**Background**

Households with pets, children and mixed floors want them vacuumed and mopped daily without handling dirt or wet cloths. We need a robot vacuum and mop with a docking station that charges it, empties its dirt, refills its water and washes its mops. We plan 50,000 sets a year.

**Goals**

- Clean hard floor and carpet at 0.3 m/s for at least 75 minutes per charge.
- At least 12 kPa of sealed suction at the robot's fan.
- Carry 0.3 kg of dirt and water.
- Sweep square room corners to within 10 mm.
- Keep wet mops off carpet with 8 mm pile.
- Cross 10 mm door sills, and stop at stairs.
- The station holds at least 2 L of dust, 1.5 L of clean water and 1.5 L of used water.

**Constraints**

- Robot: body at most 380 mm across; at most 105 mm high; at most 4 kg.
- Station without robot: at most 450 mm wide, 300 mm deep and 350 mm high. Complete set: at most 9 kg.
- Loads: 60 N on the front when it meets a wall; 30 N sideways at the robot's highest point; 50 N when the full water container is carried.
- Mains: 230 V, at most 600 W, double insulated, for a detachable cord with an IEC 60320 C17 connector. IEC 60335-1 and 60335-2-2 apply.
- Indoor use, with hair, grit, wet dirt and mild detergent.
- We assemble appliances ourselves. Suppliers offer sheet metal, die casting, machining, plastics and rubber moulding, extrusion, wire forming, pressing, converting, electronics assembly and catalogue parts.

The designer's answer:

## What the floor and the station ask

The robot weighs about 3.3 kg, or 3.6 kg loaded: 35 N. At a 10 mm sill a 70 mm wheel turns about an edge 24.5 mm ahead of its axle. Half the weight then needs 17.7 N × 24.5 mm = 0.43 N m per wheel.

In a square corner, a round body of 170 mm radius stays 170 × (√2 − 1) = 70 mm from the point. Something must reach out.

The station's heaviest duty is emptying, with 550 W for its fan. Charging pauses meanwhile, as the full 48 W at 24 V would take the set over 600 W.

## Choosing the layout

| Question | Chosen | Alternative, and why it loses |
|---|---|---|
| Body | Round, 340 mm | A 380 mm square needs 540 mm to turn on the spot |
| Corners | Side brush on a 43 mm swinging arm | Fixed at the inner position, its 67 mm bristles stop 24 mm short |
| Mopping | Two turning discs | A towed pad needs a moving scrubber in the station; discs scrub themselves on fixed ribs |
| Keeping mops clear | Lifts in the robot | A station ramp clears the tray, but does nothing on carpet |
| Emptying | 20 mm port in the tail | Suction through the roller's mouth needs a seal round a 158 mm wide opening |
| Wheels | Sprung arms with 27 mm of drop | Fixed wheels can hang free while the nose stands on a sill |
| Scanner | Turret on top | A front slot makes the robot 12 mm lower, but the body blocks the rear view |

The roller lies between the wheels, the battery ahead of it, and bin, blower and mops behind. The station puts dust on one side and water on the other. Its base is open under the wheels, so the robot docks on the floor.

## Wheels that stay down

Each wheel's closed gear case is also its suspension arm, pivoting about the motor. A spring pulls with 18.5 N on a 24 mm lever, which gives 18.5 × 24 / 59.2 = 7.5 N at the wheel. The housing provides both stops.

Wheels and mops share one gear train: 3.8 × 3.8 × 4.2 = 60.6:1. At 0.8 N m the output teeth carry 0.8 / 0.0168 = 48 N. If one acetal pinion tooth takes that at its tip, its root sees 6 × 48 × 1.8 / (5.4 × 1.3²) = 57 MPa, so this peak is to be tested.

## Turning axes

| Axis | Need | Provided |
|---|---|---|
| Wheel | 0.43 N m at a sill | 0.8 N m peak, 0.25 N m rated; 5 W motor, bronze bushes |
| Roller, 1,200 rpm | 0.033 N m, an estimate: 4.1 W | 8 W motor, 7.35:1; bush and ball bearing |
| Side brush, 180 rpm | 0.03 N m, an estimate: 0.6 W | 1.5 W motor, 54.9:1; plain bearings |
| Mop, 160 rpm | 2.8 N × 43 mm × friction 0.9 = 0.11 N m: 1.8 W | 4 W motor; bronze bushes |
| Mop lift | At most 5.4 N × 6.5 mm = 35 mN m | 60 mN m gear motor |
| Brush arm | At most 8 N × 6.5 mm = 52 mN m | 60 mN m gear motor |

Scanner and fans are bought with their own drives and bearings.

## Reaching out without breaking

A spring swings the brush arm out, so it yields to a knock; a crank draws it in. When out, the brush centre lies 63 mm from the corner point, inside the bristles' 67 mm.

The bumper moves 4 mm on two springs that push with 2 to 4.4 N together. Acetal pegs stop it. If one takes all 60 N, 3.4 mm above its root, its 8.3 × 4 mm section sees about 6 MPa.

The turret cap stands on three polycarbonate legs. Each takes 10 N over 13.7 mm: 69 N mm, or about 25 MPa. Posts carry the load to the chassis.

## Dirt and water

The roller floats on a carrier that can rise 8°, and a soft bellows joins it to the bin. A thin flap keeps dirt in. A thicker one closes the emptying port against the robot's fan, and opens to the station's.

Raised pads hang 11 mm above the floor and pass the 9.5 mm tray rim. They are lowered 4.5 mm onto washing ribs.

The bag box bears 15 kPa. On a 212 × 189 mm wall that is 600 N, so its long walls are ribbed. All mains parts lie above the deck, behind a dam that stands higher than the deck's rim.

## Materials and processes at 50,000 a year

This volume carries moulds with slides. Most upright walls lean 0.5 to 1° and are 1.6 to 3 mm thick.

| Pieces | Material | Process |
|---|---|---|
| Shell, base, deck, dock wall, bag box, service cover | ABS V0 | Injection moulding |
| Chassis, covers, bumper, housings, hubs, tanks, tray | ABS | Injection moulding |
| Roller core, riser | ABS | Sawn from extruded tube |
| Gear cases and lids, tank handle | PA6-GF30 | Injection moulding |
| Gears, cranks, keepers, brush arm cover, caster wheel | Acetal | Injection moulding |
| Brush arm, caster fork | PA6 | Injection moulding |
| Bin and lid, turret cap, sensor window | PC | Injection moulding |
| Tyres, side brush | TPU | Moulded over hub or bristles |
| Throat; roller vanes | TPE | Moulded; cut from extruded profile |
| Flaps, squeegee; gaskets; mop pads | EPDM; foam; felt | Die cutting |
| Wheel axles, caster stem | C10C steel, zinc plated | Cold heading |
| Mop stems; charging studs | 430 stainless; nickel-plated brass | Cold heading |
| Charging leaves | Nickel-plated phosphor bronze | Stamping |
| Springs | 304 stainless | Coiling |
| Boards | FR4 | Four layers in the robot, two in the station |

Motors, fans, pumps, battery, sensors, bushes, filter, dust bag and power supply are bought.

## Leads and hoses

Robot leads run under the top cover. Those to the tail pass the scanner and the bin's left side; the right mop's pass on the right. Wheel leads end on the moving arms near their pivots. Spring clips hold the station's water hoses on the barbs of deck and dock wall, and a 25 mm hose carries dust. Plugs and hoses behind the dock wall are reached through a hatch in the back.

## Building and opening it

The chassis takes sensors and caster first, then wheel drives, springs and housings. Mop drives, brush arm, duct, blower, water tank, roller carrier, scanner and board follow. The bumper goes on from the front, battery and bottom cover from below, then roller, brush and mop discs; the top cover, bin and magnetic panel close it.

The station is stacked upward: base, pumps, dock wall, deck, bag box, power box, shell and tank well.

For service, the panel and bin lift out, magnets release the mop discs, hooks release the roller guard, and one screw frees the brush. With the brush off, six screws open the way to the battery.

## Verdict on each target

- **Volume:** the processes suit 50,000 a year.
- **Robot size:** met, the body is 340 mm across, or 362 mm over the extended brush arm, and 92 mm high, within 380 and 105 mm. The soft brush reaches further.
- **Station size:** met, 392 × 257 × 317 mm within 450 × 300 × 350 mm.
- **Mass:** met on the estimate, 3.3 of 4 kg and 8.0 of 9 kg; to be weighed.
- **Speed:** met, 82 rpm × π × 70 mm = 0.3 m/s.
- **Running time:** met at the expected draw, where 75 Wh / 35 W gives about 2 hours for the 75 minutes asked. Heavy carpet with the blower at its full 25 W is to be tested.
- **Suction:** met by the blower's 15 kPa sealed rating, against 12 kPa.
- **Payload:** not shown with sand or wet dirt, missed with dry dirt: the bin holds 0.24 L and the tank about 0.045 L. The other 0.255 kg take 0.17 L as sand at 1.5 kg/L, and nearly the whole bin as wet dirt at 1.1 kg/L, yet the inlet's top lies half way up. How full the bin gets is to be tested. Dry fluff fills the bin at far less than 0.3 kg. That small tank means frequent refills. Question to the buyer: must the robot also hold 0.3 kg of dry dirt, which takes a far larger bin? Its room between roller, blower and mops would then have to be worked out.
- **Corners:** met geometrically at the right front, where the brush is, with 4 mm to spare; the controller follows walls on the robot's right, so that this side meets the corners.
- **Carpet:** not shown. If wheels and caster sink alike, 11 mm of lift leaves at least 3 mm over 8 mm pile. If the caster sinks less, the tail drops and the pads may touch. This is to be tested; a touch calls for longer lift cranks and more room above the mop discs, which can now rise only 0.2 mm further.
- **Sills:** to be tested. Torque suffices, but grip may not: a sharp edge asks for friction of 24.5 / 25 = 0.98, more than smooth TPU gives, so the tyre's lugs must hook it or be made deeper. The brush screw hangs 6.3 mm above the floor. With the arm out, it meets a 10 mm sill before the ramp on the caster's fork has lifted it clear. So the controller has the crank hold the arm in except at corners, and crosses the doorways on its map squarely, so that the caster climbs first. The screw then lies 38 mm behind the ramp's first contact but 100 mm to its right, so beyond atan(38 / 100) = 21° of slant on that side the sill reaches it first; smaller slants are to be tested. The bellows also adds an estimated 4 N at the fully raised roller.
- **Stairs:** to be tested. The front sensors look 23 mm ahead of the caster, which leaves 77 ms at full speed. With the brush arm in, the brush's three rubber arms pass under the right side sensor 9 times a second; whether it still sees a drop between them belongs to the test.
- **Station capacity:** met, with a 2.5 L bag, about 2.2 L of clean water, and 1.8 L of used water at its sensor, for 2, 1.5 and 1.5 L.
- **Front load:** the pegs meet it, at 6 MPa where acetal yields near 60; the bumper's shell and tongues and the keepers' screws are to be tested.
- **Turret load:** met in the legs by calculation, at 25 of polycarbonate's 60 MPa; the whole load path is to be tested.
- **Carrying load:** met in the tank handle's rear bar, at about 40 MPa if freely supported, where moist PA6-GF30 bears about 100; the pivots are to be tested.
- **Mains:** 230 V met, with a C18 inlet for the C17 connector. If the robot charged during emptying, the 24 V supply would draw 48 / 0.9 = 53 W even at 90% efficiency, and 603 W would miss the 600 W limit. So the dock board switches the charging leaves off while the fan runs. Even with both pumps on, 550 + 12 / 0.9 = 563 W remain, and the dock board's own small draw. This is to be tested, as are insulation and the IEC 60335 parts.
- **Hair, grit, wet dirt and detergent:** not shown. Hair and grit at the bearings of roller, brush and caster are to be tested, and the ABS tanks and tray for stress cracking in detergent; if they crack, they need another plastic.

## Open points

The model that follows does not have a bin for 0.3 kg of dry dirt. The buyer's answer on this is needed before the moulds of bin, chassis and top cover are ordered. The model also stands in the station and drives with the brush arm out, where the controller would hold it in.

Some limits stay open until the buyer is asked. The pads leave a 4 mm strip between them and 40 mm along walls; mopping closer takes a pad that swings out. The station does not dry them; drying takes a further fan. The tank handle has no upright stop, and the open tank lid leans on the folded handle.

design.py (build123d, millimetres) builds the pieces and their assembly, and ends with product, the parts list, where each made piece names the folder of its shop programs. Its other words: bodies: what moves as one, the first standing still; joins: how the copies of a body hold; joints: a tree, each at 0 in the pose drawn; stops: copies that meet at the end of a range; couples: gears, screws, belts and cables; followers: pushed along until they touch; springs: their two ends; cables: drawn only; order: each copy with the way it comes from, and how far; show: about six seconds of the product at work; bends: pressed aside as the other moves; limbs: a latch, tab or flap that bends as part of its piece; yearly: how many are made in a year; spec: the ratings, loads, sizes and flows of such a product; drives: what moves each axis; tools: tool points with their payload. Part 1 of 5:

FILE: design.py
"""Robot vacuum and mop, parked in its service station. The origin lies on the floor between the wheels; the robot faces -y, and its left is +x."""

import math
from functools import cache

from build123d import *


def polar(r, angle, at=(0, 0)):
    return at[0] + r * math.cos(math.radians(angle)), at[1] + r * math.sin(math.radians(angle))


def bearing(p, q):
    return math.degrees(math.atan2(q[1] - p[1], q[0] - p[0]))


def both(*spots):
    """Each spot, and its twin across the middle plane."""
    return [(side * x, y) for x, y in spots for side in SIDES]


SIDES = (1, -1)
WALL, DRAFT, DEEP_DRAFT = 2, 1, 0.6  # upright walls lean by the draft
LEAN = math.tan(math.radians(DEEP_DRAFT))
BOSS, PILOT, CLEAR = 6, 2.3, 3.2  # for 2.9 mm thread-forming screws
SMALL_BOSS, SMALL_PILOT, SMALL_CLEAR = 4.6, 1.7, 2.4  # for 2.2 mm ones
PRESS, GRIP = 0.04, 2.9  # interference of a steel pin in a moulded hole, and the length that grips it without draft
PLAY = 0.15  # of a moulded gear on its pin or in its bush
FOAM, FOAM_GAP = 4, 2.7  # gaskets are squeezed by a third
# A pressed part is also shut in, or has a knurl or grooves that stand 0.25 over its diameter; it is drawn plain

# Robot body
BODY_R, NOSE_R, TAIL_R, PANEL_R, STEP_Y = 170, 163, 168, 159.5, (-6, 6)
PAN_Z, FLOOR_Z, FLOOR_TOP, COVER_Z, RIM_Z, TOP_Z = 13, 20, 22, 74, 76, 78
BUMPER_WALL, BUMPER_TOP, BUMPER_LIP_R, BUMPER_END_Y, BUMPER_TRAVEL, BUMPER_YAW = 2.2, 80.3, 164, -12, 4, 1.4
WINDOW_W, WINDOW_H, WINDOW_Z, FACE_Y = 74, 21, 39, -159
TURRET, TURRET_D, TURRET_TOP, TURRET_SLOT = (0, -56), 44, 92, 87
TURRET_LEGS, TURRET_SCREW_R, TURRET_SEAT_Z = (30, 150, 270), 27.5, 71.5
BUTTON, BUTTON_L, BUTTON_W, KEY_X, KEY_TRAVEL, KEY_PLAY = (0, -114), 54, 19, 14, 0.4, 0.3
NICHE_X, NICHE_W, NICHE_Y, SPRING_Z, BUFFER_Z, TONGUE_TIP, PEG_Y = 37, 12, -149, 28, 62, -141, (-150.7, -155)  # bumper guides
SHELF_X, SHELF_Y, SHELF_L, SHELF_ROOM = 150.5, -45, 31, (3.5, 8.5)  # a shelf inside each end of the bumper, and its room inward and backward
COVER_POSTS, COVER_POST_Z = [(78, -131), (-50, -133), *both((149, 50), (84, 133))], 69
KEEPER_SCREW_Y = -120
PAN_SCREWS = [*both((68, -63), (152, -33)), (72, -120), (-26, -116)]
WALL_RIBS = {TAIL_R: (6, 30, 42, 138, 150, 174), NOSE_R: (185, 310, 355)}  # their angles
CLIFF_R, CLIFF_ANGLES = 154.5, (291, 249, 327, 213)  # the front pair looks down 23 mm ahead of the caster
CLIFF_PLACES = [Pos(*polar(CLIFF_R, a)) * Rot(0, 0, a + 90) for a in CLIFF_ANGLES]
BUMPER_SWITCHES, SWITCH_LUG = both((NICHE_X, TONGUE_TIP + 4.7)), 7.5
EYE_POSTS, EYE_Z = both((25, -149)), 36
BATTERY, BATTERY_SIZE, BAY_TOP, BATTERY_SOCKET = (13.5, -89), (135, 38, 38), 53.3, (57.4, -74.5)
BOARD_Z, BOARD_T, BOARD_SCREWS = 61, 1.6, [(-44, -93), (74, -93), (0, -101), (64, -127)]
BOARD_OUTLINE = [(-44, -138), (71, -138), (71, -125), (92, -125), (110, -113), (110, -79), (36, -79), (30, -89), (-30, -89), (-36, -79), (-58, -79), (-58, -126), (-44, -126)]
PLUGS = {  # the mouth of each socket, and the way it faces
    **{name: (x, -79, 90) for name, x in (("right wheel", -46), ("left mop", 43), ("battery", 57.4), ("charging studs", 68.1), ("receiver", 76.8), ("blower", 88), ("left wheel", 101.2))},
    **{name: (x, -89, 90) for name, x in (("scanner", -16), ("dosing pump", 16), ("roller", 24))},
    **{name: (-58, y, 180) for name, y in (("right mop", -94), ("swing", -103.5), ("right drop", -111), ("brush", -118.5))},
    **{name: (110, y, 0) for name, y in (("left drop", -91), ("left cliff", -99.4), ("speaker", -107.8))},
    **{name: (x, -138, 270) for name, x in (("right cliff", -31), ("front cliffs", -20), ("obstacle", -8), ("bumper", 3))},
}
SCANNER_Z, SCANNER_POSTS = 56, both((26, TURRET[1]))
SPEAKER, SPRUE = (100, -105), (0, 40)

# Gear set of the wheels and mops, 60.6:1, in its own frame: the motor at the origin, the output along +x
MODULE, PINION_T, STEP_T, OUTPUT_T, SHIFT = 0.8, 10, 38, 42, 0.4
STAGE = MODULE * (PINION_T + STEP_T) / 2
ARM = 2 * STAGE + MODULE * (PINION_T + OUTPUT_T) / 2
CASE_H, CASE_RADII, COLLAR_D, STUB_D, CASE_PILOT = 17, (15, 18.5, 20), 28, 7, 2.45
CASE_SCREWS = [(0, 11), (0, -11), (ARM + 22, 0)]
STEP_PLACES, STEP_PINION, STEP_FACE, PINION_FACE, OUTPUT_FACE = [(STAGE, 6.5), (2 * STAGE, 2.5)], 6.2, 3.5, 4.6, (2.9, 8.3)
PIN_D, PIN_L, PIN_FEET, JOURNAL_D, BUSH_D, BUSH_L, SQUARE, AXLE_L, MOP_STEM_L = 2.5, 16, (2.1, 1), 8, 11, 4, 4, 38, 50
MOTOR_D, MOTOR_L, MOTOR_SHAFT, MOTOR_HOLES = 24.4, 30.8, 2, 8.5  # a 370 can: two M3 holes, 17 apart

# Wheels
WHEEL_D, WHEEL_W, RIM_D, TRACK, LUGS = 70, 18, 61, 225, 20
CASE_X, PIVOT_Z, LEVER, DROP = TRACK / 2 + 10, 38, 24, 28
ARM_DIP = math.degrees(math.asin((PIVOT_Z - WHEEL_D / 2) / ARM))
PIVOT_Y = -ARM * math.cos(math.radians(ARM_DIP))
WELL_X0, WELL_X1, WELL_Y0, WELL_Y1, HOUSING_TOP = 101.5, 144.3, -42, 38, 73.5
HOUSING_SCREWS = [(95.5, 25), (122, 44), (150.3, -20)]
HOOK, DROP_HOOK = (polar(LEVER, 90 - ARM_DIP - turn, (PIVOT_Y, PIVOT_Z)) for turn in (0, DROP))
SPRING_X, SPRING_ANCHOR, DROP_SWITCH = 135.3, (25, HOOK[1]), (126.8, DROP_HOOK[0] + 3.1, 57)

# Caster
CASTER, CASTER_TRAIL, CASTER_D, CASTER_W, CASTER_SWIVEL = (0, -134), 13, 22, 14, 30
FORK_R, FORK_SKIRT, FORK_TOP, CASTER_BOSS_TOP = 20.5, 16, 27, 38

# Roller, geared 7.35:1
ROLLER_Y, ROLLER_Z, ROLLER_D, ROLLER_HALF, CORE_D, CORE_WALL = -16, 20, 40, 78, 20, 2
HOOD_R, HOOD_END, SKIRT_Z, PLATE_X, ROLLER_LID_X = 22, -94, 6, 80, 92.6
CARRIER_PIVOT, CARRIER_ARM_X, CARRIER_FLOAT, CARRIER_SINK, CLIP_X = (-62, 30), 45, 8, 1, 62
PIVOT_CAP_Z, PIVOT_SCREW = CARRIER_PIVOT[1] + 2.7, (55, CARRIER_PIVOT[0])
ROLLER_MOTOR, ROLLER_TEETH, ROLLER_FACE = (-28, 54.5), (PINION_T, 42, 16, 28), 4
ROLLER_LID_SCREWS = [(-35, 11.2), (3, 11.2), (-12, 61.5)]
THROAT_W, THROAT_Z, INLET_Z, THROAT_FRAME, THROAT_CUFF = 50, (27, 42), (30, 48), (15, 16.8), 1.2  # its window at the hood and at the bin, and the wall that holds it there
GUARD_RAMP = [(-35, SKIRT_Z - WALL), (-41.5, 6.5), (-56, 14.5)]  # y and z of its underside; its nose lies above the bottom cover's

# Side brush, geared 54.9:1, on a trailing arm: a spring swings it out for corners and gives way to a knock, and a crank draws it in
BRUSH_PIVOT, BRUSH_OUT, BRUSH_SWING, BRUSH_R = (-76, -127), 188, 45, 67
BRUSH_IN = BRUSH_OUT - BRUSH_SWING
BRUSH_MODULE, ARM_R, ARM_Z, ARM_SPLIT, ARM_TOP = 0.6, 14, 22.5, 42, 44
BRUSH_STAGE = BRUSH_MODULE * (PINION_T + STEP_T) / 2
BRUSH_ARM = 3 * BRUSH_STAGE
BRUSH_STEPS, ARM_SCREWS = [(BRUSH_STAGE, 28.3), (2 * BRUSH_STAGE, 24.8)], [(-6.5, 6.5), (-6.5, -6.5)]
BRACKET_Z, BRACKET_POSTS = 44.5, [polar(17.5, BRUSH_IN - 90, polar(36, BRUSH_IN, BRUSH_PIVOT)), (-54, -119)]  # the first one stops the arm
TAPPET_R, TAPPET_D, TAPPET_OUT, SWING_Z = 17.1, 4.6, 90 + BRUSH_SWING / 2, 56  # the post on the arm that crank and spring act on
TAPPET, ARM_ANCHOR, ARM_SPRING_Z = polar(TAPPET_R, TAPPET_OUT, BRUSH_PIVOT), (-113, -110), 50
ARM_GAP = (217, 243)  # the bumper is open between these angles
CRANK_THROW, CRANK_PIN, CRANK_PIN_L, CRANK_HUB, CRANK_WEB, N20_SHAFT = 6.5, 4, 5.5, 5, 3, 8.6  # of the arm and of each mop

# Mops, bin, air and water
MOP, MOP_D, MOP_PAD_T, MOP_DISC_T, MOP_CASE_ANGLE, SPRING_CAP_TOP = (66, 96), 128, 4, 2.2, -25, 73.3
MOP_LIFT, MOP_RISE, MOP_DROP = 11, 0.2, 12  # the cranks hold the pads so high; from there they can rise and drop so far
COLLAR_R, COLLAR_Z, PRONG_R, PRONG_HALF, DRIVER_FLATS, LIFT_POSTS, LIFT_POST_Z = 16, 60, (8, 10.5), 20, 6.6, [(0, 20.6), (0, -20.6)], 68.5
MOP_MOTOR, MOP_CASE_Z = polar(ARM, MOP_CASE_ANGLE, MOP), FLOOR_TOP + CASE_H + WALL
BIN_HALF, BIN_Y0, BIN_Y1, BIN_TOP, BIN_LID_Z, BIN_CATCH_Z = 75, 19, 66, 72, 73.4, 63
BIN_MID = (BIN_Y0 + BIN_Y1) / 2
DUCT_Y, DUCT_TOP, FAN_CHANNEL, DUST_CHANNEL, DUST_MOUTH = 68.4, 44.3, (-10, 39), (-39, -12), (-47.3, -12)
FAN, FAN_Z, FAN_R = (14, 114), DUCT_TOP + FOAM_GAP, 35
FAN_SCREWS = [polar(40, angle, FAN) for angle in (270, 110)]
DUST_PORT, REFILL_PORT, CONTACTS, RECEIVER, EMITTER, TAIL_SEAT = (-26.5, 33), (-62, 28.5), both((14, 60)), (0, 57), (0, 65), 167.6  # x and z
DOCK_KEY, DOCK_KEY_W = (22, 30), 16  # x and z
WATER_Z0, WATER_Z1, WATER_SCREWS, WATER_PORTS, WATER_VENT, RELIEF = 46, 69, [(-79, 123.5), (-48, 152)], [(-62, 130), (-45.5, 124)], (-36, 84), (-53, 138)
VALVE_L = 14  # of the bore that a tank valve snaps into
DOSING_PUMP, DOSING_EARS, DOSING_BARBS, DRIPS = (62, 138), [(0, -13), (13, 0)], [(-6.6, 5), (6.6, -5), (6.6, 5)], [(100, 118), (-72, 133)]

# Station
HALF_W, FRONT_Y, BACK_Y, CORNER_R, SKIN = 196, -9, 245, 18, 3
BASE_HALF, BASE_FRONT, BASE_BACK, BASE_Z, BASE_FLOOR, DECK_Z, CHEEK_Y = 191.5, -12, 234, 0.5, 3, 112, 20
SHELL_Z, HIGH_Z, LOW_Z, SLOPE_X0, SLOPE_X1, GROOVES = 115, 309, 292, -58, 26, (148, 206, 264)
GRIP_Y, GRIP_Z = (71, 92), (44, 61)
DUST_LID, DUST_LID_TOP = (-184, -69, -2, 241), 317
TANK, TANK_Z, TANK_LID, LID_Z, LID_TOP = (41, 178, 8, 219), 130, (35, 184, 3, 227), 303, 312
TANK_MID = (TANK[0] + TANK[1]) / 2
HANDLE_PIVOT, HANDLE_BACK, HANDLE_T, LATCH_W, LATCH_T, LATCH_BEND = (114, 303), 236, 4.2, 58, 1.2, 7
HANDLE_SWING = 180  # it folds flat either way, and the tank hangs freely from it
LID_HINGE, HINGE_LUGS, LUG_HALF = (223.5, 305.5), (50, 169), 3  # at the corners, where the open lid leans on the handle
TANK_PORTS, WELL_Z, WELL_SCREWS = [(78, 200), (145, 200)], 124, [(x, y) for x in (60, 162) for y in (28, 172)]
TANK_WALL, TANK_RIM, TANK_DRAIN, RISER, WELL_DRAIN = 2.8, 307, (145, 80), (12, 1.5, 160), (130, 145)
LEVEL_SIZE, TANK_LEVELS, TRAY_LEVEL = (20, 10, 4.5), [(95, 140), (122, 275)], (75, 9.5)  # x and z of the sensors: clean water left, used water full, tray full
BAG_BOX, BAG_Z, BAG_RIM, BAG_WALL = (-176, -76, 14, 226), 124, 313, 3
BAG_SCREWS, SHELL_SCREWS = [(-126, 40), (-126, 200)], [(x, y) for x in (-156, -96) for y in (9, 231)]
BAG_INLET, BAG_SENSOR, DUST_FAN, DUST_FAN_X, HOSE_D, HOSE_Y = (203, 270), (190, 251), (135, 190), -62, 25, 215  # y and z
BAG_RIB, BAG_UPRIGHTS, BAG_LEVELS = 12.5, (34, 70, 106, 164), (130, 165, 215, 240, 298)
DUST_FAN_SCREWS = [polar(50, angle, DUST_FAN) for angle in (90, 210, 330)]
DECK_SCREWS, FEET = both((168, 70), (171, 200)), both((176, 50), (150, 215))
POWER_BOX, POWER_SCREWS, LEAD_HOLE, DAM_X = (-20, 48), [(-20, 5), (-20, 91)], (12, 200), 32  # all mains parts lie above the deck, behind a dam
MAINS_INLET, INLET_SIZE, INLET_SEAT = (12, 177), (27, 19.6), BACK_Y - 1.8
HATCH, HATCH_Y, HATCH_SCREWS = (-135, 135, 14, 96), BASE_BACK + 6, both((140, 22), (140, 88))  # x and z
DOCK_Y, LEAF_Z, LEAF_T, BEACONS, SPOUT, DRAIN, CRADLE_Z = 175, 86, 0.3, both((3.7, 100)), (17, 14), (0, 14), 40  # x and z
DOCK_BOARD, DOCK_BOARD_SIZE, DOCK_BOARD_Y = (65, 78), (80, 50), 183
DOCK_BOARD_HOLES = [(x, y) for x in (-35.5, 35.5) for y in (-20.5, 20.5)]
DOCK_PLUGS = {
    **{name: (-40, y, 180) for name, y in (("supply", -10.5), ("beacons", -1.2), ("contacts", 7))},
    **{name: (x, 25, 90) for name, x in (("link", -24), ("used pump", -13), ("tray", 6), ("clean pump", 18))},
    **{name: (x, -25, 270) for name, x in (("bag", -25), ("tank", -14))},
}
PUMPS, PUMP_FEET, PUMP_Z = [(95, 206), (-120, 206)], 19, 10
TRAY, TRAY_FLOOR, TRAY_RIBS, TRAY_RIM, GUTTER_Y, TROUGH_X, SUMP = (-138, 138, 27, 172), 4.5, 6.5, 9.5, 164, 45, (0, 151)
RAIL_X, RAIL_TOP = TRACK / 2 + WHEEL_W / 2 + 0.8, 9


# ---------------------------------------------------------------- outlines and features

PLANES = {"x": Plane.YZ, "y": Plane.XZ, "z": Plane.XY}


def poly(*points, r=0):
    with BuildSketch() as sketch:
        turn = sum(p[0] * q[1] - q[0] * p[1] for p, q in zip(points, points[1:] + points[:1]))
        Polygon(*(points if turn > 0 else points[::-1]), align=None)
        if r:
            fillet(sketch.vertices(), r)
    return sketch.face()


def rect(x0, x1, y0, y1, r=0, grow=0):
    x0, x1, y0, y1 = min(x0, x1) - grow, max(x0, x1) + grow, min(y0, y1) - grow, max(y0, y1) + grow
    return poly((x0, y0), (x1, y0), (x1, y1), (x0, y1), r=r and r + grow)


def tile(w, h, at=(0, 0), r=0):
    return rect(at[0] - w / 2, at[0] + w / 2, at[1] - h / 2, at[1] + h / 2, r)


def disc(d, at=(0, 0)):
    return Face(Wire.make_circle(d / 2, Plane((*at, 0))))


def discs(d, spots):
    return [disc(d, at) for at in spots]


def ring(outer, inner, at=(0, 0)):
    return disc(outer, at) - disc(inner, at)


def hull(*circles):
    """The band round circles (x, y, r), given anticlockwise."""
    pairs = list(zip(circles, circles[1:] + circles[:1]))
    normals = [math.degrees(math.atan2(b[1] - a[1], b[0] - a[0]) - math.acos((a[2] - b[2]) / math.dist(a[:2], b[:2]))) for a, b in pairs]
    edges = []
    for (a, b), now, then in zip(pairs, normals, normals[1:] + normals[:1]):
        edges.append(Edge.make_line(polar(a[2], now, a), polar(b[2], now, b)))
        if (sweep := (then - now) % 360) > 0.01:
            edges.append(Edge.make_three_point_arc(*(polar(b[2], now + sweep * k / 2, b) for k in range(3))))
    return Face(Wire(edges))


def slot(p, q, w):
    return hull((*p, w / 2), (*q, w / 2))


def sector(r0, r1, a0, a1, at=(0, 0)):
    arcs = [Edge.make_three_point_arc(*(polar(r, a, at) for a in angles)) for r, angles in ((r1, (a0, (a0 + a1) / 2, a1)), (r0, (a1, (a0 + a1) / 2, a0)))]
    return Face(Wire([arcs[0], Edge.make_line(arcs[0] @ 1, arcs[1] @ 0), arcs[1], Edge.make_line(arcs[1] @ 1, arcs[0] @ 0)]))


def teeth(module, count, shift=0.0, phase=0.0, backlash=0.06):
    """A 20 degree involute gear; a tooth stands at phase, counted in pitches."""
    pitch_r, pressure = module * count / 2, math.radians(20)
    base, tip, root = pitch_r * math.cos(pressure), pitch_r + module * (0.95 + shift), pitch_r - module * (1.25 - shift)
    involute = lambda r: math.tan(math.acos(base / r)) - math.acos(base / r)
    half = lambda r: math.degrees((module * (math.pi / 2 + 2 * shift * math.tan(pressure)) - backlash) / (2 * pitch_r) + involute(pitch_r) - involute(max(r, base)))
    flank, edges = (root, (max(root, base) + tip) / 2, tip), []
    for k in range(count):
        mid = (k + phase) * 360 / count
        rise, fall = [polar(r, mid - half(r)) for r in flank], [polar(r, mid + half(r)) for r in flank[::-1]]
        edges += [Edge.make_three_point_arc(*rise), Edge.make_line(rise[2], fall[0]), Edge.make_three_point_arc(*fall), Edge.make_line(fall[2], polar(root, mid + 360 / count - half(root)))]
    return Face(Wire(edges))


def prism(outlines, a, b, draft=DRAFT, along="z"):
    """Solids from a to b along an axis: each outline is true at a and narrows toward b. Outlines are in (y, z) along x, and in (x, z) along y."""
    sign = -1 if along == "y" else 1
    plane, solids = PLANES[along].offset(sign * a), []
    way = plane.z_dir * sign * (b - a)
    for outline in outlines if isinstance(outlines, list) else [outlines]:
        for face in outline.faces():
            solid = Solid.extrude(plane * face, way)
            walls = [f for f in solid.faces() if abs(f.normal_at().dot(plane.z_dir)) < 0.5]
            solids.append(solid.draft(walls, Plane(plane.origin, z_dir=way), draft) if draft else solid)
    return solids


def block(*args, **words):
    return prism(*args, **words)[0]


def pad(*args, **words):
    add(prism(*args, **words))


def pocket(*args, **words):
    add(prism(*args, **words), mode=Mode.SUBTRACT)


def holes(d, spots, a, b, along="z"):
    pocket(discs(d, spots), a, b, 0, along)


def turned(profile, at=(0, 0), along="z"):
    """A profile of (radius, height) turned about an axis."""
    sign = -1 if along == "y" else 1
    section = profile if isinstance(profile, Face) else poly(*[(r, sign * h) for r, h in profile])
    return PLANES[along] * (Pos(*at) * Solid.revolve(Plane.XZ * section, 360, Axis.Z))


def seats(d, spots, mouth, floor, along="z"):
    """Holes for a pressed pin or bush: a tapered lead-in, then the grip."""
    r, waist = (d - PRESS) / 2, floor + math.copysign(GRIP, mouth - floor)
    add([turned([(0, mouth), (r + 0.2, mouth), (r, waist), (r, floor), (0, floor)], at, along) for at in spots], mode=Mode.SUBTRACT)


def square_hole(side, a, middle, b):
    """True in the middle, where two cores meet, and opening toward both ends."""
    for end in (a, b):
        waist = middle + math.copysign(GRIP, end - middle)
        mouth = side + 2 * abs(end - waist) * math.tan(math.radians(DRAFT))
        add(Solid.make_loft([Pos(0, 0, z) * tile(w, w).outer_wire() for w, z in ((side, middle), (side, waist), (mouth, end))], ruled=True), mode=Mode.SUBTRACT)


def bosses(spots, foot, top, d=BOSS, pilot=PILOT, depth=8.5, along="z"):
    """Screw bosses, each with its lead-in and pilot hole."""
    way = math.copysign(1, top - foot)
    pad(discs(d + 0.02 * abs(top - foot), spots), foot, top, DEEP_DRAFT, along)
    bore = [(0, top), (pilot / 2 + 0.3, top), (pilot / 2, top - 0.3 * way), (pilot / 2 - depth / 100, top - depth * way), (0, top - depth * way)]
    add([turned(bore, at, along) for at in spots], mode=Mode.SUBTRACT)


def towers(spots, under, top, d=8):
    """Tall screw bosses, cored out from the underside of the floor that they stand on."""
    pad(discs(d, spots), under, top - 8.5, DEEP_DRAFT)
    bosses(spots, top - 9, top)
    pocket(discs(d - 3.2, spots), under, top - 10.2, DEEP_DRAFT)


def barb(root, way):
    """Profile of a barb for a 4 x 6 hose, from its tip back to its root."""
    return [(0, root + 9 * way), (2.35, root + 9 * way), (2.75, root + 5.4 * way), (2.52, root + 5 * way), (2.6, root)]


def on(frame, spots):
    """Where spots of a frame lie in plan."""
    return [tuple((frame * Pos(*at)).position)[:2] for at in spots]


# ---------------------------------------------------------------- robot: body


def body_outline(inset=0, niches=True, nose=NOSE_R):
    """Round, and smaller in front where the bumper moves, with a slope between; behind the bumper it has a flat for the sensor and two niches."""
    slope = bearing((NOSE_R, STEP_Y[0]), (TAIL_R, STEP_Y[1]))
    step = [polar(run, slope, polar(inset, slope + 90, (NOSE_R, STEP_Y[0]))) for run in (-30, 240)]
    outline = disc(2 * (nose - inset)) + (disc(2 * (TAIL_R - inset)) & poly(*step, *[(-x, y) for x, y in step[::-1]]))
    if niches:
        outline -= [rect(-NICHE_X, NICHE_X, -200, FACE_Y + inset), *(rect(s * NICHE_X - NICHE_W / 2, s * NICHE_X + NICHE_W / 2, -200, NICHE_Y, grow=inset) for s in SIDES)]
    return outline


@cache
def chassis_form():
    return block(body_outline(), RIM_Z, FLOOR_Z, DEEP_DRAFT)


def well_walls(side):
    """The walls round one wheel, which chassis and housing share."""
    inner = [(WELL_X0, WELL_Y0), (CASE_X - 0.3, WELL_Y0), (CASE_X - 0.3, PIVOT_Y - 18), (CASE_X - 3.3, PIVOT_Y - 18), (CASE_X - 3.3, WELL_Y0 - WALL), (WELL_X0 - WALL, WELL_Y0 - WALL)]
    outer = [(WELL_X0 - WALL, WELL_Y1 + WALL), (WELL_X1 + WALL, WELL_Y1 + WALL), (WELL_X1 + WALL, PIVOT_Y - 10), (WELL_X1, PIVOT_Y - 10), (WELL_X1, WELL_Y1), (WELL_X0, WELL_Y1)]
    return poly(*[(side * x, y) for x, y in inner + outer])


def pivot_seats(side):
    """Split seats for a wheel arm's collar and stub, with 0.3 of play."""
    return [block(disc(d + 0.3, (PIVOT_Y, PIVOT_Z)), side * x0, side * x1, 0, "x") for d, x0, x1 in ((COLLAR_D, CASE_X - 4, CASE_X + 1), (STUB_D, WELL_X1 - 1, WELL_X1 + WALL + 0.3))]


def throat_cuff(top=INLET_Z[1]):
    """The outside of the throat where it passes its frame, in (x, z)."""
    return rect(-THROAT_W / 2, THROAT_W / 2, INLET_Z[0], top, 2, grow=THROAT_CUFF)


def brush_slot(width):
    """The arc along which the brush's shaft swings."""
    return sector(BRUSH_ARM - width / 2, BRUSH_ARM + width / 2, BRUSH_IN, BRUSH_OUT, BRUSH_PIVOT) + disc(width + 0.4, polar(BRUSH_ARM, BRUSH_IN, BRUSH_PIVOT))


def chassis_front_holes():
    """Seat and opening for the sensor window, and guides for the bumper's tongues and pins."""
    seat = prism(tile(56.4, 16.4, (0, WINDOW_Z), 3), FACE_Y - 2, FACE_Y + 0.7, 0, "y")
    guides = [tile(10, 2.8, at) for at in both((NICHE_X, FLOOR_TOP + 1.4))] + discs(3.4, both((NICHE_X, SPRING_Z)))
    return seat + prism(tile(42, 11, (0, WINDOW_Z + 1), 1), FACE_Y, FACE_Y + 3, 0, "y") + prism(guides, NICHE_Y - 1, NICHE_Y + 3, 0, "y")


def shelf_notches():
    """Open below; the wall over them holds the bumper's ends down."""
    inward, backward = SHELF_ROOM
    return prism([rect(s * (SHELF_X - inward), s * BODY_R, SHELF_Y - SHELF_L, SHELF_Y + backward) - disc(2 * (NOSE_R - 3.5)) for s in SIDES], FLOOR_Z, FLOOR_TOP + 2.8, 5)


def chassis_tail_holes():
    """Dust port, water inlet, contact studs, infrared receiver and emitter, exhaust slots, and a slot for the station's key."""
    round_ones = [disc(20, DUST_PORT), disc(9, REFILL_PORT), *discs(5.1, [RECEIVER, EMITTER]), *discs(3 - PRESS, CONTACTS)]
    slots = [tile(3, 18, (x, 59), 1.2) for x in range(28, 59, 6)] + [tile(DOCK_KEY_W + 0.6, 6, DOCK_KEY, 1)]
    return [block(face, TAIL_R + 1, math.sqrt(TAIL_R**2 - (abs(face.center().X) + face.bounding_box().size.X / 2) ** 2) - 3.2, 0, "y") for face in round_ones + slots]


def make_chassis():
    bay = (BATTERY[0] - BATTERY_SIZE[0] / 2, BATTERY[0] + BATTERY_SIZE[0] / 2 + 1.4, BATTERY[1] - BATTERY_SIZE[1] / 2, BATTERY[1] + BATTERY_SIZE[1] / 2)
    with BuildPart() as chassis:
        add(chassis_form())
        pocket(brush_slot(11), FLOOR_Z - 1, FLOOR_TOP + 1, 0)
        pad([disc(25.6, DUST_PORT), *discs(11, CONTACTS)], TAIL_SEAT, 160, 0, "y")
        pad(disc(13, REFILL_PORT), 158.5, 150, 0, "y")
        pocket(body_outline(WALL), RIM_Z, FLOOR_TOP, DEEP_DRAFT)
        pocket(sector(NOSE_R - 8, NOSE_R + 5, *ARM_GAP), RIM_Z, FLOOR_TOP, DEEP_DRAFT)
        # all that follows is: a finger notch under the top panel, ribs that carry the top cover, and wheel wells
        pocket(tile(26, 12, (0, TAIL_R)), RIM_Z, RIM_Z - 6)
        pad([slot(polar(r - 5, a), polar(r - 2, a), 2.2) for r, angles in WALL_RIBS.items() for a in angles], FLOOR_TOP, COVER_Z, 0.5)
        pad([well_walls(side) for side in SIDES], FLOOR_TOP, PIVOT_Z, DEEP_DRAFT)
        add(pivot_seats(1) + pivot_seats(-1), mode=Mode.SUBTRACT)
        pocket([rect(s * WELL_X0, s * WELL_X1, WELL_Y0, WELL_Y1) + rect(s * (CASE_X - 0.3), s * WELL_X1, PIVOT_Y - 5, 0) for s in SIDES], FLOOR_Z, FLOOR_TOP, 0)
        # battery bay and caster well
        pad(rect(*bay, 2, grow=2.9), FLOOR_TOP, BAY_TOP + WALL)
        add(turned([(0, FLOOR_TOP), (FORK_R + 3, FLOOR_TOP), (FORK_R + 2.8, FORK_TOP + 2.2), (4.5, FORK_TOP + 2.2), (4.3, CASTER_BOSS_TOP), (0, CASTER_BOSS_TOP)], CASTER))
        pocket(rect(*bay, 1, grow=0.9), FLOOR_Z, BAY_TOP)
        pocket(disc(2 * FORK_R + 2, CASTER), FLOOR_Z, FORK_TOP + 0.2)
        pad(ring(35, 31, CASTER), FORK_TOP + 0.2, FORK_TOP - 1.4, 0)  # the fork leans on this when it strikes a sill
        holes(4.2, [CASTER], FORK_TOP, CASTER_BOSS_TOP)
        pocket(tile(16, 8.6, BATTERY_SOCKET, 1), BAY_TOP, BAY_TOP + WALL, 0)
        # roller opening, the carrier's seats and lower stops, and the throat's frame
        pivot_y, pivot_z = CARRIER_PIVOT
        pad([rect(s * (CARRIER_ARM_X + 1.8), s * (CARRIER_ARM_X + 5.2), pivot_y - 6, pivot_y + 7) for s in SIDES], FLOOR_TOP, PIVOT_CAP_Z, DEEP_DRAFT)
        for s in SIDES:
            pocket(hull((*CARRIER_PIVOT, 2.65), (pivot_y, pivot_z + 10, 2.85)), s * CARRIER_ARM_X, s * (CARRIER_ARM_X + 6), 0, "x")
        bosses(both(PIVOT_SCREW), FLOOR_TOP, PIVOT_CAP_Z)
        pad([tile(6, 2, at) for at in both((CARRIER_ARM_X, ROLLER_Y - 30.5))], FLOOR_TOP, pivot_z - 3.75)
        pad(rect(-THROAT_W / 2 - 9, THROAT_W / 2 + 9, *THROAT_FRAME, grow=0.05), FLOOR_TOP, INLET_Z[1] + 3, 0.5)
        add(block(throat_cuff(COVER_Z) + poly(*both((THROAT_W / 2 + THROAT_CUFF, INLET_Z[0] + 2)), *both((THROAT_W / 2 + THROAT_CUFF + 0.8, RIM_Z))[::-1]), THROAT_FRAME[0] - 1, THROAT_FRAME[1] + 1, 0, "y"), mode=Mode.SUBTRACT)
        pocket(rect(HOOD_END - 4, WELL_X0 - 3.5, ROLLER_Y - 29, ROLLER_Y + 29, 2) + [tile(14, 12, at, 1) for at in both((CLIP_X, ROLLER_Y + 29))], FLOOR_Z, FLOOR_TOP, 0)
        # guides for the bin, with 15 degree lead-ins, and posts and bosses for the modules
        guide = [(5.5, FLOOR_TOP), (-0.5, FLOOR_TOP), (-0.25, 42), (2.4, 52), (4, 52)]  # outward from the bin's rim, and z
        for s in SIDES:
            add(block(poly(*[(BIN_Y0 - u, z) for u, z in guide]), s * 46, s * 50, 0, "x") & block(rect(s * 46.8, s * 49.2, 0, BIN_Y1), FLOOR_TOP, 53, DEEP_DRAFT))
            for y in (BIN_Y0 + 7, BIN_Y1 - 8):
                add(block(poly(*[(s * (BIN_HALF + 0.3 + u), z) for u, z in guide]), y - 2, y + 2, 0, "y") & block(tile(200, 2.4, (0, y)), FLOOR_TOP, 53, DEEP_DRAFT))
        pad([rect(x0 + 0.3, x1 - 0.3, DUCT_Y, DUCT_Y + 1.6) for x0, x1 in (FAN_CHANNEL, DUST_MOUTH)], FLOOR_TOP, FLOOR_TOP + 3, 0)  # back the bin's seal
        pad(disc(7.4, RELIEF), FLOOR_TOP, WATER_Z0 + 1 - VALVE_L)  # meets the relief valve, and leads what overflows down into the station's tray
        pocket(disc(3.6, RELIEF), WATER_Z0 + 1 - VALVE_L, FLOOR_Z, DEEP_DRAFT)
        towers(COVER_POSTS, FLOOR_Z, COVER_POST_Z)
        towers(WATER_SCREWS, FLOOR_Z, WATER_Z1 - WALL)
        towers(BOARD_SCREWS[3:], FLOOR_Z, BOARD_Z)
        towers(SCANNER_POSTS, FLOOR_Z, SCANNER_Z)
        towers(BRACKET_POSTS, FLOOR_Z, BRACKET_Z, 7.4)
        bosses(BOARD_SCREWS[:3], BAY_TOP + WALL, BOARD_Z, depth=6.9)
        bosses(both(*HOUSING_SCREWS), FLOOR_TOP, PIVOT_Z, depth=16)
        bosses(EYE_POSTS, FLOOR_TOP, EYE_Z, depth=13)
        bosses(on(Pos(*DOSING_PUMP), DOSING_EARS), FLOOR_TOP, FLOOR_TOP + 7, depth=8.1)
        pad(discs(SMALL_BOSS, [(x, y + SWITCH_LUG) for x, y in BUMPER_SWITCHES]), FLOOR_Z, FLOOR_Z - WALL, 0)
        bosses([(x, y + SWITCH_LUG) for x, y in BUMPER_SWITCHES], FLOOR_TOP, FLOOR_TOP + 2.5, SMALL_BOSS, SMALL_PILOT, 5.6)
        pad(disc(14, SPRUE), FLOOR_Z, FLOOR_Z - WALL, 15)  # a dimple under the bin takes the sprue
        pocket(disc(11, SPRUE), FLOOR_TOP, FLOOR_Z + 0.2, 15)
        from_below = PAN_SCREWS + both((NICHE_X, KEEPER_SCREW_Y))
        pad(discs(BOSS, from_below), FLOOR_TOP, FLOOR_TOP + 8)
        holes(PILOT, from_below, FLOOR_Z, FLOOR_TOP + 6.5)
        pad(discs(5.2, DRIPS), FLOOR_TOP, FLOOR_TOP + 7)  # sockets for the hoses that wet the mops
        pocket(discs(3, DRIPS), FLOOR_TOP + 7, FLOOR_TOP, DEEP_DRAFT)
        holes(1.6, DRIPS, FLOOR_Z, FLOOR_TOP)
        pad(ring(23.2, 20.2, SPEAKER), FLOOR_TOP, FLOOR_TOP + 2.5, 0)
        holes(2, [SPEAKER, *(polar(5.5, a, SPEAKER) for a in range(0, 360, 60))], FLOOR_Z, FLOOR_TOP)
        holes(CLEAR, [*FAN_SCREWS, *(at for box in MOP_BOXES for at in on(box, CASE_SCREWS))], FLOOR_Z, FLOOR_TOP)
        holes(12, both(MOP), FLOOR_Z, FLOOR_TOP)
        holes(8.3, [BRUSH_PIVOT], FLOOR_Z, FLOOR_TOP)
        pocket([at * tile(14, 8) for at in CLIFF_PLACES], FLOOR_Z, FLOOR_TOP, 0)
        add(chassis_front_holes() + shelf_notches() + chassis_tail_holes(), mode=Mode.SUBTRACT)
    return chassis.part


@cache
def bottom_cover_form():
    return turned([(0, PAN_Z), (BODY_R - 7.5, PAN_Z), (BODY_R - 0.5, FLOOR_TOP - 0.3), (0, FLOOR_TOP - 0.3)])


def make_bottom_cover():
    inside = PAN_Z + WALL
    with BuildPart() as cover:
        add(bottom_cover_form())
        add(turned([(0, inside), (BODY_R - 8.4, inside), (BODY_R - 2.8, FLOOR_TOP), (0, FLOOR_TOP)]), mode=Mode.SUBTRACT)
        clear_of_wheels = rect(-WELL_X1 - 2, WELL_X1 + 2, ROLLER_Y - 29, 0) + [rect(s * (CASE_X - 2), s * (WELL_X1 + 2), PIVOT_Y - 2, 0) for s in SIDES] + rect(HOOD_END - 6, ROLLER_LID_X + 4, GUARD_RAMP[-1][0] - 1.3, 0)
        pocket(rect(-200, 200, BUMPER_END_Y, 200) + clear_of_wheels + brush_slot(13) + disc(16, polar(BRUSH_ARM, BRUSH_OUT, BRUSH_PIVOT)), FLOOR_TOP, PAN_Z)
        pad(discs(10.5, PAN_SCREWS), inside, FLOOR_Z)
        pocket(discs(7, PAN_SCREWS), PAN_Z, FLOOR_Z - WALL)
        holes(CLEAR, PAN_SCREWS, PAN_Z, FLOOR_Z)
        pocket([disc(2 * CASTER_TRAIL + CASTER_D + 2, CASTER), *(at * tile(16, 10, r=1.5) for at in CLIFF_PLACES), disc(16, SPEAKER)], PAN_Z, inside, 0)
    return cover.part


@cache
def bumper_form():
    form = turned([(0, FLOOR_TOP), (BODY_R, FLOOR_TOP), (BODY_R - 0.7, BUMPER_TOP), (0, BUMPER_TOP)])
    return form.fillet(1.8, form.edges().group_by(Axis.Z)[-1])


BUMPER_FACE = -math.sqrt((BODY_R - BUMPER_WALL) ** 2 - NICHE_X**2)
TONGUE = [(BUMPER_FACE - 1.2, FLOOR_TOP + 0.2), (TONGUE_TIP, FLOOR_TOP + 0.2), (TONGUE_TIP, FLOOR_TOP + 2.2), (BUMPER_FACE - 1.2, FLOOR_TOP + 2.5)]
SHELF = [(SHELF_Y - SHELF_L, FLOOR_TOP + 0.2), (SHELF_Y, FLOOR_TOP + 0.2), (SHELF_Y, FLOOR_TOP + 2.2), (SHELF_Y - SHELF_L, FLOOR_TOP + 2.5)]


def bumper_window():
    return prism(tile(WINDOW_W, WINDOW_H, (0, WINDOW_Z), 6), -BODY_R - 1, -BUMPER_LIP_R + 1.5, 3, "y")


def make_bumper():
    inner, lip, face = BODY_R - BUMPER_WALL, BUMPER_TOP - WALL, BUMPER_FACE
    with BuildPart() as bumper:
        add(bumper_form())
        add(turned([(0, FLOOR_TOP), (inner, FLOOR_TOP), (inner - 0.7, lip), (BUMPER_LIP_R, lip + 0.1), (BUMPER_LIP_R + 0.1, BUMPER_TOP), (0, BUMPER_TOP)]), mode=Mode.SUBTRACT)
        pocket(rect(-200, 200, BUMPER_END_Y - 0.6, 200), FLOOR_TOP, BUMPER_TOP, DEEP_DRAFT)
        pocket(sector(BUMPER_LIP_R, BODY_R + 5, *ARM_GAP), FLOOR_TOP, ARM_TOP + 2)
        add(bumper_window(), mode=Mode.SUBTRACT)
        for s in SIDES:
            pad(poly(*TONGUE), s * NICHE_X - 4.5, s * NICHE_X + 4.5, 0, "x")
            pocket(slot((s * NICHE_X, PEG_Y[0] - 0.3), (s * NICHE_X, PEG_Y[1] + 0.3 - BUMPER_TRAVEL), 4.5), FLOOR_TOP, FLOOR_TOP + 3, 0)
            add(turned([(0, face - 0.7), (2.4, face - 0.7), (2.35, face + 1.2), (1.5, face + 1.2), (1.3, NICHE_Y + 3), (0, NICHE_Y + 3)], (s * NICHE_X, SPRING_Z), "y"))  # guides its spring, low down so that it does not tip
            pad(tile(2.4, 6, (s * NICHE_X, BUFFER_Z)), face - 0.3, NICHE_Y - BUMPER_TRAVEL + 0.1, DEEP_DRAFT, "y")  # takes a knock high up
            add(block(poly(*SHELF), s * SHELF_X, s * BODY_R, 0, "x") & block(disc(inner + BODY_R), FLOOR_TOP, BUMPER_TOP, 0))  # runs under the chassis's wall
    return bumper.part


def make_bumper_keeper():
    """Screwed under the chassis; its peg stands in the slot of a tongue, and holds the bumper in against the spring."""
    with BuildPart() as keeper:
        pad(slot((0, PEG_Y[1] + 1), (0, KEEPER_SCREW_Y), 8), FLOOR_Z, FLOOR_Z - WALL, 0)
        pad(slot(*((0, y) for y in PEG_Y), 4), FLOOR_Z, FLOOR_TOP + 3.4, DEEP_DRAFT)
        chamfer(keeper.edges().group_by(Axis.Z)[-1], 0.8)
        holes(SMALL_BOSS + 0.2, [(0, BUMPER_SWITCHES[0][1] + SWITCH_LUG)], FLOOR_Z, FLOOR_Z - WALL)
        holes(CLEAR, [(0, KEEPER_SCREW_Y)], FLOOR_Z, FLOOR_Z - WALL)
    return keeper.part


def button_outline(grow=0):
    half = (BUTTON_L - BUTTON_W) / 2
    return slot((-half, BUTTON[1]), (half, BUTTON[1]), BUTTON_W + 2 * grow)


def bin_well(grow):
    """The bin's outline, with room for the clips of its lid."""
    return rect(-BIN_HALF, BIN_HALF, BIN_Y0, BIN_Y1, 4, grow=grow) + rect(-BIN_HALF - 2, BIN_HALF + 2, BIN_MID - 10, BIN_MID + 10, grow=grow)


def make_top_cover():
    cap_screws = [polar(TURRET_SCREW_R, a, TURRET) for a in TURRET_LEGS]
    with BuildPart() as cover:
        pad(body_outline(WALL + 0.3), RIM_Z, COVER_Z, 0)
        pad(discs(13, COVER_POSTS), COVER_Z, COVER_POST_Z)
        pad(disc(69, TURRET), COVER_Z, TURRET_SEAT_Z - WALL)
        pad(button_outline(2), COVER_Z, COVER_Z - 3)
        pad(tile(30, 2, (-48, ROLLER_Y + 1)), COVER_Z, 50.5, DEEP_DRAFT)  # upper stop of the roller carrier
        pad(rect(-THROAT_W / 2, THROAT_W / 2, THROAT_FRAME[0] - 0.15, THROAT_FRAME[1] + 0.15), COVER_Z, INLET_Z[1] + THROAT_CUFF, 0.5)  # closes the throat's frame
        pad(discs(9, SCANNER_POSTS), TURRET_SEAT_Z - WALL, SCANNER_Z + WALL, DEEP_DRAFT)  # these legs, and the front boss, carry a load on the cap down to the chassis
        pad(disc(SMALL_BOSS + 0.6, cap_screws[2]), TURRET_SEAT_Z - WALL, BAY_TOP + WALL, DEEP_DRAFT)
        pocket(discs(6.2, SCANNER_POSTS), SCANNER_Z + WALL, TURRET_SEAT_Z - WALL, DEEP_DRAFT)
        pad(bin_well(2.2), COVER_Z, COVER_Z - 4)
        pad(discs(SMALL_BOSS + 0.4, cap_screws[:2]), TURRET_SEAT_Z - WALL, TURRET_SEAT_Z - 6)
        pocket(discs(9.4, COVER_POSTS), RIM_Z, COVER_POST_Z + WALL)
        pocket(disc(65, TURRET), RIM_Z, TURRET_SEAT_Z)
        pocket(button_outline(0.2), RIM_Z, COVER_Z - 1.4)
        pocket(bin_well(0.5), RIM_Z, COVER_Z - 4)
        holes(CLEAR, COVER_POSTS, COVER_POST_Z, RIM_Z)
        holes(SMALL_PILOT, cap_screws, TURRET_SEAT_Z, TURRET_SEAT_Z - 6)
        holes(TURRET_D - 6, [TURRET], TURRET_SEAT_Z, TURRET_SEAT_Z - WALL)
        holes(4.4, both((KEY_X, BUTTON[1])), COVER_Z, COVER_Z - 3)
    return cover.part


def make_top_panel():
    with BuildPart() as panel:
        pad(body_outline(niches=False, nose=PANEL_R), RIM_Z, TOP_Z, 0)  # the bumper's lip never reaches it
        chamfer(panel.edges().group_by(Axis.Z)[-1], 0.5)
        pocket([disc(TURRET_D + 0.8, TURRET), button_outline(0.2)], RIM_Z, TOP_Z, 0)
        pad([ring(9, 6.1, at) for at in COVER_POSTS], RIM_Z, RIM_Z - 2.5, 0)
        pad(discs(7, COVER_POSTS), RIM_Z, RIM_Z - 0.5, 0)
    return panel.part


def turret_form():
    """The cone on which the legs' outer faces lie."""
    return turned([(0, TURRET_SEAT_Z), (TURRET_D / 2 + 0.2, TURRET_SEAT_Z), (TURRET_D / 2, TURRET_SLOT), (0, TURRET_SLOT)], TURRET)


def make_turret_cap():
    r, foot = TURRET_D / 2, TURRET_SEAT_Z + 1.8
    with BuildPart() as cap:
        pad(disc(TURRET_D, TURRET), TURRET_SLOT, TURRET_TOP)
        fillet(cap.edges().group_by(Axis.Z)[-1], 1.5)
        pocket(disc(TURRET_D - 4, TURRET), TURRET_SLOT, TURRET_TOP - WALL)
        add([leg & turret_form() for leg in prism([sector(r - 2, r + 2, a - 6, a + 6, TURRET) for a in TURRET_LEGS], TURRET_SLOT, TURRET_SEAT_Z, DEEP_DRAFT)])
        pad([disc(7, polar(TURRET_SCREW_R, a, TURRET)) + sector(r - 1, TURRET_SCREW_R, a - 5, a + 5, TURRET) for a in TURRET_LEGS], TURRET_SEAT_Z, foot, 0)
        holes(SMALL_CLEAR, [polar(TURRET_SCREW_R, a, TURRET) for a in TURRET_LEGS], TURRET_SEAT_Z, foot)
    return cap.part


def make_button_surround():
    with BuildPart() as surround:
        pad(button_outline(), COVER_Z - 1.4, TOP_Z)
        pocket(button_outline(-1.2), COVER_Z - 1.4, COVER_Z + 1 + KEY_PLAY)  # keeps the button's flange in
        pocket(button_outline(-2), TOP_Z, COVER_Z + 1, 0)
    return surround.part


KEY_TOP = BOARD_Z + BOARD_T + 5


def make_button():
    with BuildPart() as button:
        pad(button_outline(-1.5), COVER_Z - 0.5, COVER_Z + 1, 0)
        pad(button_outline(-2.3), COVER_Z + 1, TOP_Z - 1.4, 0)
        pocket(button_outline(-3.8), COVER_Z - 0.5, COVER_Z + 1, 0)
        pad(discs(4, both((KEY_X, BUTTON[1]))), COVER_Z + 1, KEY_TOP, DEEP_DRAFT)  # plungers
    return button.part


def make_sensor_window():
    with BuildPart() as window:
        pad(tile(56.2, 16.2, (0, WINDOW_Z), 2.9), FACE_Y + 0.7, FACE_Y - 0.9, 0, "y")
        pad(tile(1.4, 15, (0, WINDOW_Z)), FACE_Y - 0.9, FACE_Y - 3, 0, "y")  # parts the sender from the receiver
    return window.part


def make_main_board():
    with BuildPart() as board:
        pad(poly(*BOARD_OUTLINE), 0, BOARD_T, 0)
        holes(CLEAR, BOARD_SCREWS, 0, BOARD_T)
    return board.part


CONTACT_STUD = [(0, -4.4), (1.2, -4.4), (1.5, -4), (1.5, 0), (3, 0), (3, 0.8), (2.6, 1.1), (0, 1.1)]


def make_charging_stud():
    with BuildPart() as stud:
        add(turned(CONTACT_STUD))
    return stud.part


# ---------------------------------------------------------------- robot: bin, air and water

BIN_OUTLINE, BIN_WALL, FILTER, FILTER_Z = (-BIN_HALF, BIN_HALF, BIN_Y0, BIN_Y1, 4), 1.8, (-8, 68, 49.2, 61.2), (FLOOR_TOP + WALL, BIN_TOP - 4)
INLET_FLAP, DUST_FLAP = (-THROAT_W / 2 - 2, THROAT_W / 2 + 2, INLET_Z[0] - 2, INLET_Z[1] + 5), (DUST_MOUTH[0] + 0.8, DUST_MOUTH[1] - 0.8, 25.3, 45)  # x and z
DUST_SILL = DUST_FLAP[2] + 1.3
FLAP_ROOT, INLET_FLAP_T, DUST_FLAP_T, FLAP_OPEN = 3.5, 0.5, 1.5, 70  # the strip that is stuck down, the sheets, and how far the air bends them
DUST_SEAT = BIN_Y1 - DUST_FLAP_T - 0.1
BIN_CLIP, BIN_CATCH = (BIN_HALF + 0.3, BIN_HALF + 1.6), BIN_HALF + 1.2


def bin_inlet():
    return prism(rect(-THROAT_W / 2, THROAT_W / 2, *INLET_Z, 2), BIN_Y0 - 1, BIN_Y0 + 3, 0, "y")


def bin_outlets():
    """To the fan behind the filter, and to the station from the dirty side, in a recess for its flap."""
    x0, x1, _, z1 = DUST_FLAP
    ports = [rect(FAN_CHANNEL[0] + 6.5, FAN_CHANNEL[1] - 2, 28.5, 41, 2), rect(x0 + 1.8, x1 - 1.8, DUST_SILL, z1 - FLAP_ROOT - 0.6, 4)]
    return prism(ports, BIN_Y1 + 1, DUST_SEAT - 2.4, 0, "y") + prism(rect(*DUST_FLAP, 5, grow=0.3), BIN_Y1 + 1, DUST_SEAT, 0, "y")

def make_bin():
    x0, x1, y0, _ = FILTER
    with BuildPart() as dust_bin:
        pad(rect(*BIN_OUTLINE), BIN_TOP, FLOOR_TOP, DEEP_DRAFT)
        chamfer(dust_bin.edges().group_by(Axis.Z)[0], 1.4)  # leads it past the seal and the throat
        pocket(rect(*BIN_OUTLINE, grow=-BIN_WALL), BIN_TOP, FILTER_Z[0], DEEP_DRAFT)
        guide = [(-0.2, BIN_Y1 - 1.3), (-2.6, BIN_Y1 - 1.3), (-2.6, y0 - 2.4), (3, y0 - 2.4), (3, y0), (-0.2, y0)]
        pad([poly(*[(x + way * u, y) for u, y in guide]) for x, way in ((x0, 1), (x1, -1))], *FILTER_Z, DEEP_DRAFT)
        pad(rect(DUST_FLAP[0] - 1.5, DUST_FLAP[1] + 1.5, DUST_SEAT - 1.9, BIN_Y1 - 1.3), FILTER_Z[0], DUST_FLAP[3] + 2, DEEP_DRAFT)  # backs the recess
        add(block(poly((DUST_SEAT - 7.9, FILTER_Z[0]), (DUST_SEAT - 1.4, FILTER_Z[0]), (DUST_SEAT - 1.4, DUST_SILL - 0.2)), DUST_FLAP[0] + 1, DUST_FLAP[1] - 1, 0, "x"))  # dirt slides up this to the port
        catch = [(BIN_HALF - 0.5, BIN_CATCH_Z), (BIN_CATCH, BIN_CATCH_Z), (BIN_CATCH, BIN_CATCH_Z + 0.8), (BIN_HALF - 0.5, BIN_CATCH_Z + 3.6)]
        pad([poly(*[(s * x, z) for x, z in catch]) for s in SIDES], BIN_MID - 4.5, BIN_MID + 4.5, 0, "y")
        add(bin_inlet() + bin_outlets(), mode=Mode.SUBTRACT)
    return dust_bin.part


def bin_lid_window(side):
    return prism(rect(BIN_MID - 5, BIN_MID + 5, BIN_CATCH_Z, BIN_CATCH_Z + 4), side * (BIN_HALF + 3), side * (BIN_HALF + 0.1), 0, "x")


def make_bin_lid():
    """Two clips hold it down on its gasket, and carry the bin."""
    top = BIN_LID_Z + 1.8
    with BuildPart() as lid:
        pad(rect(*BIN_OUTLINE) + tile(2 * BIN_CLIP[1], 18, (0, BIN_MID)), BIN_LID_Z, top, 0)
        pad(rect(*BIN_OUTLINE, grow=-2.1) - rect(*BIN_OUTLINE, grow=-3.5), BIN_LID_Z, BIN_TOP - 1.5, 0)
        pad([rect(s * BIN_CLIP[0], s * BIN_CLIP[1], BIN_MID - 9, BIN_MID + 9) for s in SIDES], BIN_LID_Z, BIN_CATCH_Z - 3.5, 0.5)
        pad(rect(FILTER[0] + 5, FILTER[1] - 5, FILTER[2] - 1.7, FILTER[2] + 0.05), BIN_LID_Z, FILTER_Z[1] - 3)  # holds the filter against its gasket
        pad(rect(FILTER[0] + 5, FILTER[1] - 5, FILTER[2] + 5, FILTER[2] + 6.6), BIN_LID_Z, FILTER_Z[1] + 0.1)  # and down
        pad(tile(50, 18, (-35, 36), 6), BIN_LID_Z, BIN_LID_Z - 9)
        pocket([tile(22, 14.4, (-35 + k * 12.2, 36), 4) for k in SIDES], top, top - 9)  # finger wells
        add(bin_lid_window(1) + bin_lid_window(-1), mode=Mode.SUBTRACT)
    return lid.part


def make_sheet(outline, thickness=FOAM):
    """A gasket, pad or flap that is cut from sheet."""
    with BuildPart() as sheet:
        pad(outline, 0, thickness, 0)
    return sheet.part


def make_bin_lid_seal():
    return make_sheet(rect(*BIN_OUTLINE) - rect(*BIN_OUTLINE, grow=-2.1), 2)


def make_filter_seal():
    frame = (*FILTER[:2], *FILTER_Z)
    return make_sheet(rect(*frame, 1) - rect(*frame, 5, grow=-4))


def make_inlet_flap():
    """Hangs inside the bin; either fan draws it open."""
    return make_sheet(rect(*INLET_FLAP, 1), INLET_FLAP_T)


def make_dust_flap():
    """Hangs outside the bin; the robot's fan draws it shut, and the station's draws it open. Of 60 Shore A, it spans its port under the full suction."""
    return make_sheet(rect(*DUST_FLAP, 5), DUST_FLAP_T)


def duct_mouth(grow=0):
    """The dust channel widens toward the bin, where the flap swings."""
    return poly((DUST_MOUTH[0] - grow, DUCT_Y - 10), (DUST_MOUTH[0] - grow, DUCT_Y + 10.6 + grow / 2), (DUST_CHANNEL[0] - grow, DUCT_Y + 16 + grow / 2), (DUST_PORT[0], DUCT_Y + 16), (DUST_PORT[0], DUCT_Y - 10))


@cache
def duct_form():
    outline = (duct_mouth(WALL) & rect(-100, 0, DUCT_Y, 150)) + rect(DUST_CHANNEL[0] - WALL, FAN_CHANNEL[1] + WALL, DUCT_Y, 150) + (rect(DUST_CHANNEL[0] - WALL, DUST_CHANNEL[1] + WALL, DUCT_Y, 200) & disc(2 * (TAIL_R - WALL - 0.7)))
    return block(outline, FLOOR_TOP, DUCT_TOP, DEEP_DRAFT)


def make_air_duct():
    """Two channels side by side; the chassis closes them below, and the duct is bedded on it in sealant."""
    with BuildPart() as duct:
        add(duct_form())
        pad(discs(BOSS + 0.6, FAN_SCREWS[1:]), FLOOR_TOP, FAN_Z, DEEP_DRAFT)
        pocket([rect(*FAN_CHANNEL, 50, 148, 3), rect(*DUST_CHANNEL, 50, 200) + duct_mouth()], FLOOR_TOP, DUCT_TOP - WALL, DEEP_DRAFT)
        pad(disc(BOSS + 0.4, FAN_SCREWS[0]), DUCT_TOP - 1, FLOOR_TOP, DEEP_DRAFT)
        pad(disc(BOSS, FAN_SCREWS[0]), DUCT_TOP, FAN_Z, 0)
        pad(rect(DUST_MOUTH[0] - 1.6, FAN_CHANNEL[1] + 1.6, DUCT_Y + 0.24, DUCT_Y + 1.8), DUCT_TOP, DUCT_TOP + 3, 0)  # backs the bin's seal
        for end in (FLOOR_TOP, FAN_Z):
            pocket(discs(PILOT, FAN_SCREWS), end, (FLOOR_TOP + FAN_Z) / 2, DEEP_DRAFT)
        holes(32, [FAN], DUCT_TOP - WALL, DUCT_TOP)
    return duct.part


def make_bin_seal():
    """Seals each of the duct's channels to the bin."""
    windows = [rect(FAN_CHANNEL[0] + 1, FAN_CHANNEL[1] - 1, FLOOR_TOP + 3, DUCT_TOP - WALL, 1), rect(*DUST_MOUTH, FLOOR_TOP + 3, DUST_FLAP[3] + 0.2, 1)]
    return make_sheet(rect(DUST_MOUTH[0] - 5, FAN_CHANNEL[1] + 5, FLOOR_TOP, DUCT_TOP + 4.2, 1) - windows)


def make_fan_gasket():
    return make_sheet(ring(42, 32))


def make_dock_mouth():
    return make_sheet(ring(28, 20))


def make_exhaust_foam():
    return make_sheet(tile(22, 22, r=1))


def make_battery_pad():
    return make_sheet(tile(24, 24, r=2), 3)


def water_outline(grow=0):
    outline = poly((-75, 122), (-48.5, 122), (-48.5, 72), (-8, 72), (-8, 82), (-23, 97), (-23, 146), (-65, 146), (-75, 136), r=4)
    return Face(outline.outer_wire().offset_2d(grow)) if grow else outline


def make_water_tank():
    with BuildPart() as tank:
        pad(water_outline(), WATER_Z1, WATER_Z0)
        pad([slot(at, inner, 7) for at, inner in zip(WATER_SCREWS, ((-71, 127), (-48, 143)))], WATER_Z1, WATER_Z1 - WALL, 0)
        pocket(water_outline(-1.8), WATER_Z1, WATER_Z0 + 1.8)
        for at, hose, length in zip(WATER_PORTS, (4, 3), (5, 7)):  # sockets in which the hoses are bonded
            pad(disc(hose + 2.2, at), WATER_Z0, WATER_Z0 - length)
            pocket(disc(hose, at), WATER_Z0 - length, WATER_Z0, DEEP_DRAFT)
        holes(2, WATER_PORTS, WATER_Z0, WATER_Z0 + 2)
        pad(disc(10.2, RELIEF), WATER_Z0, WATER_Z0 + 1.8 - VALVE_L, DEEP_DRAFT)  # takes the relief valve, which opens once the tank is full
        pocket(disc(7, RELIEF), WATER_Z0 + 1.8, WATER_Z0 + 1.8 - VALVE_L, DEEP_DRAFT)
        holes(CLEAR, WATER_SCREWS, WATER_Z1, WATER_Z1 - WALL)
    return tank.part
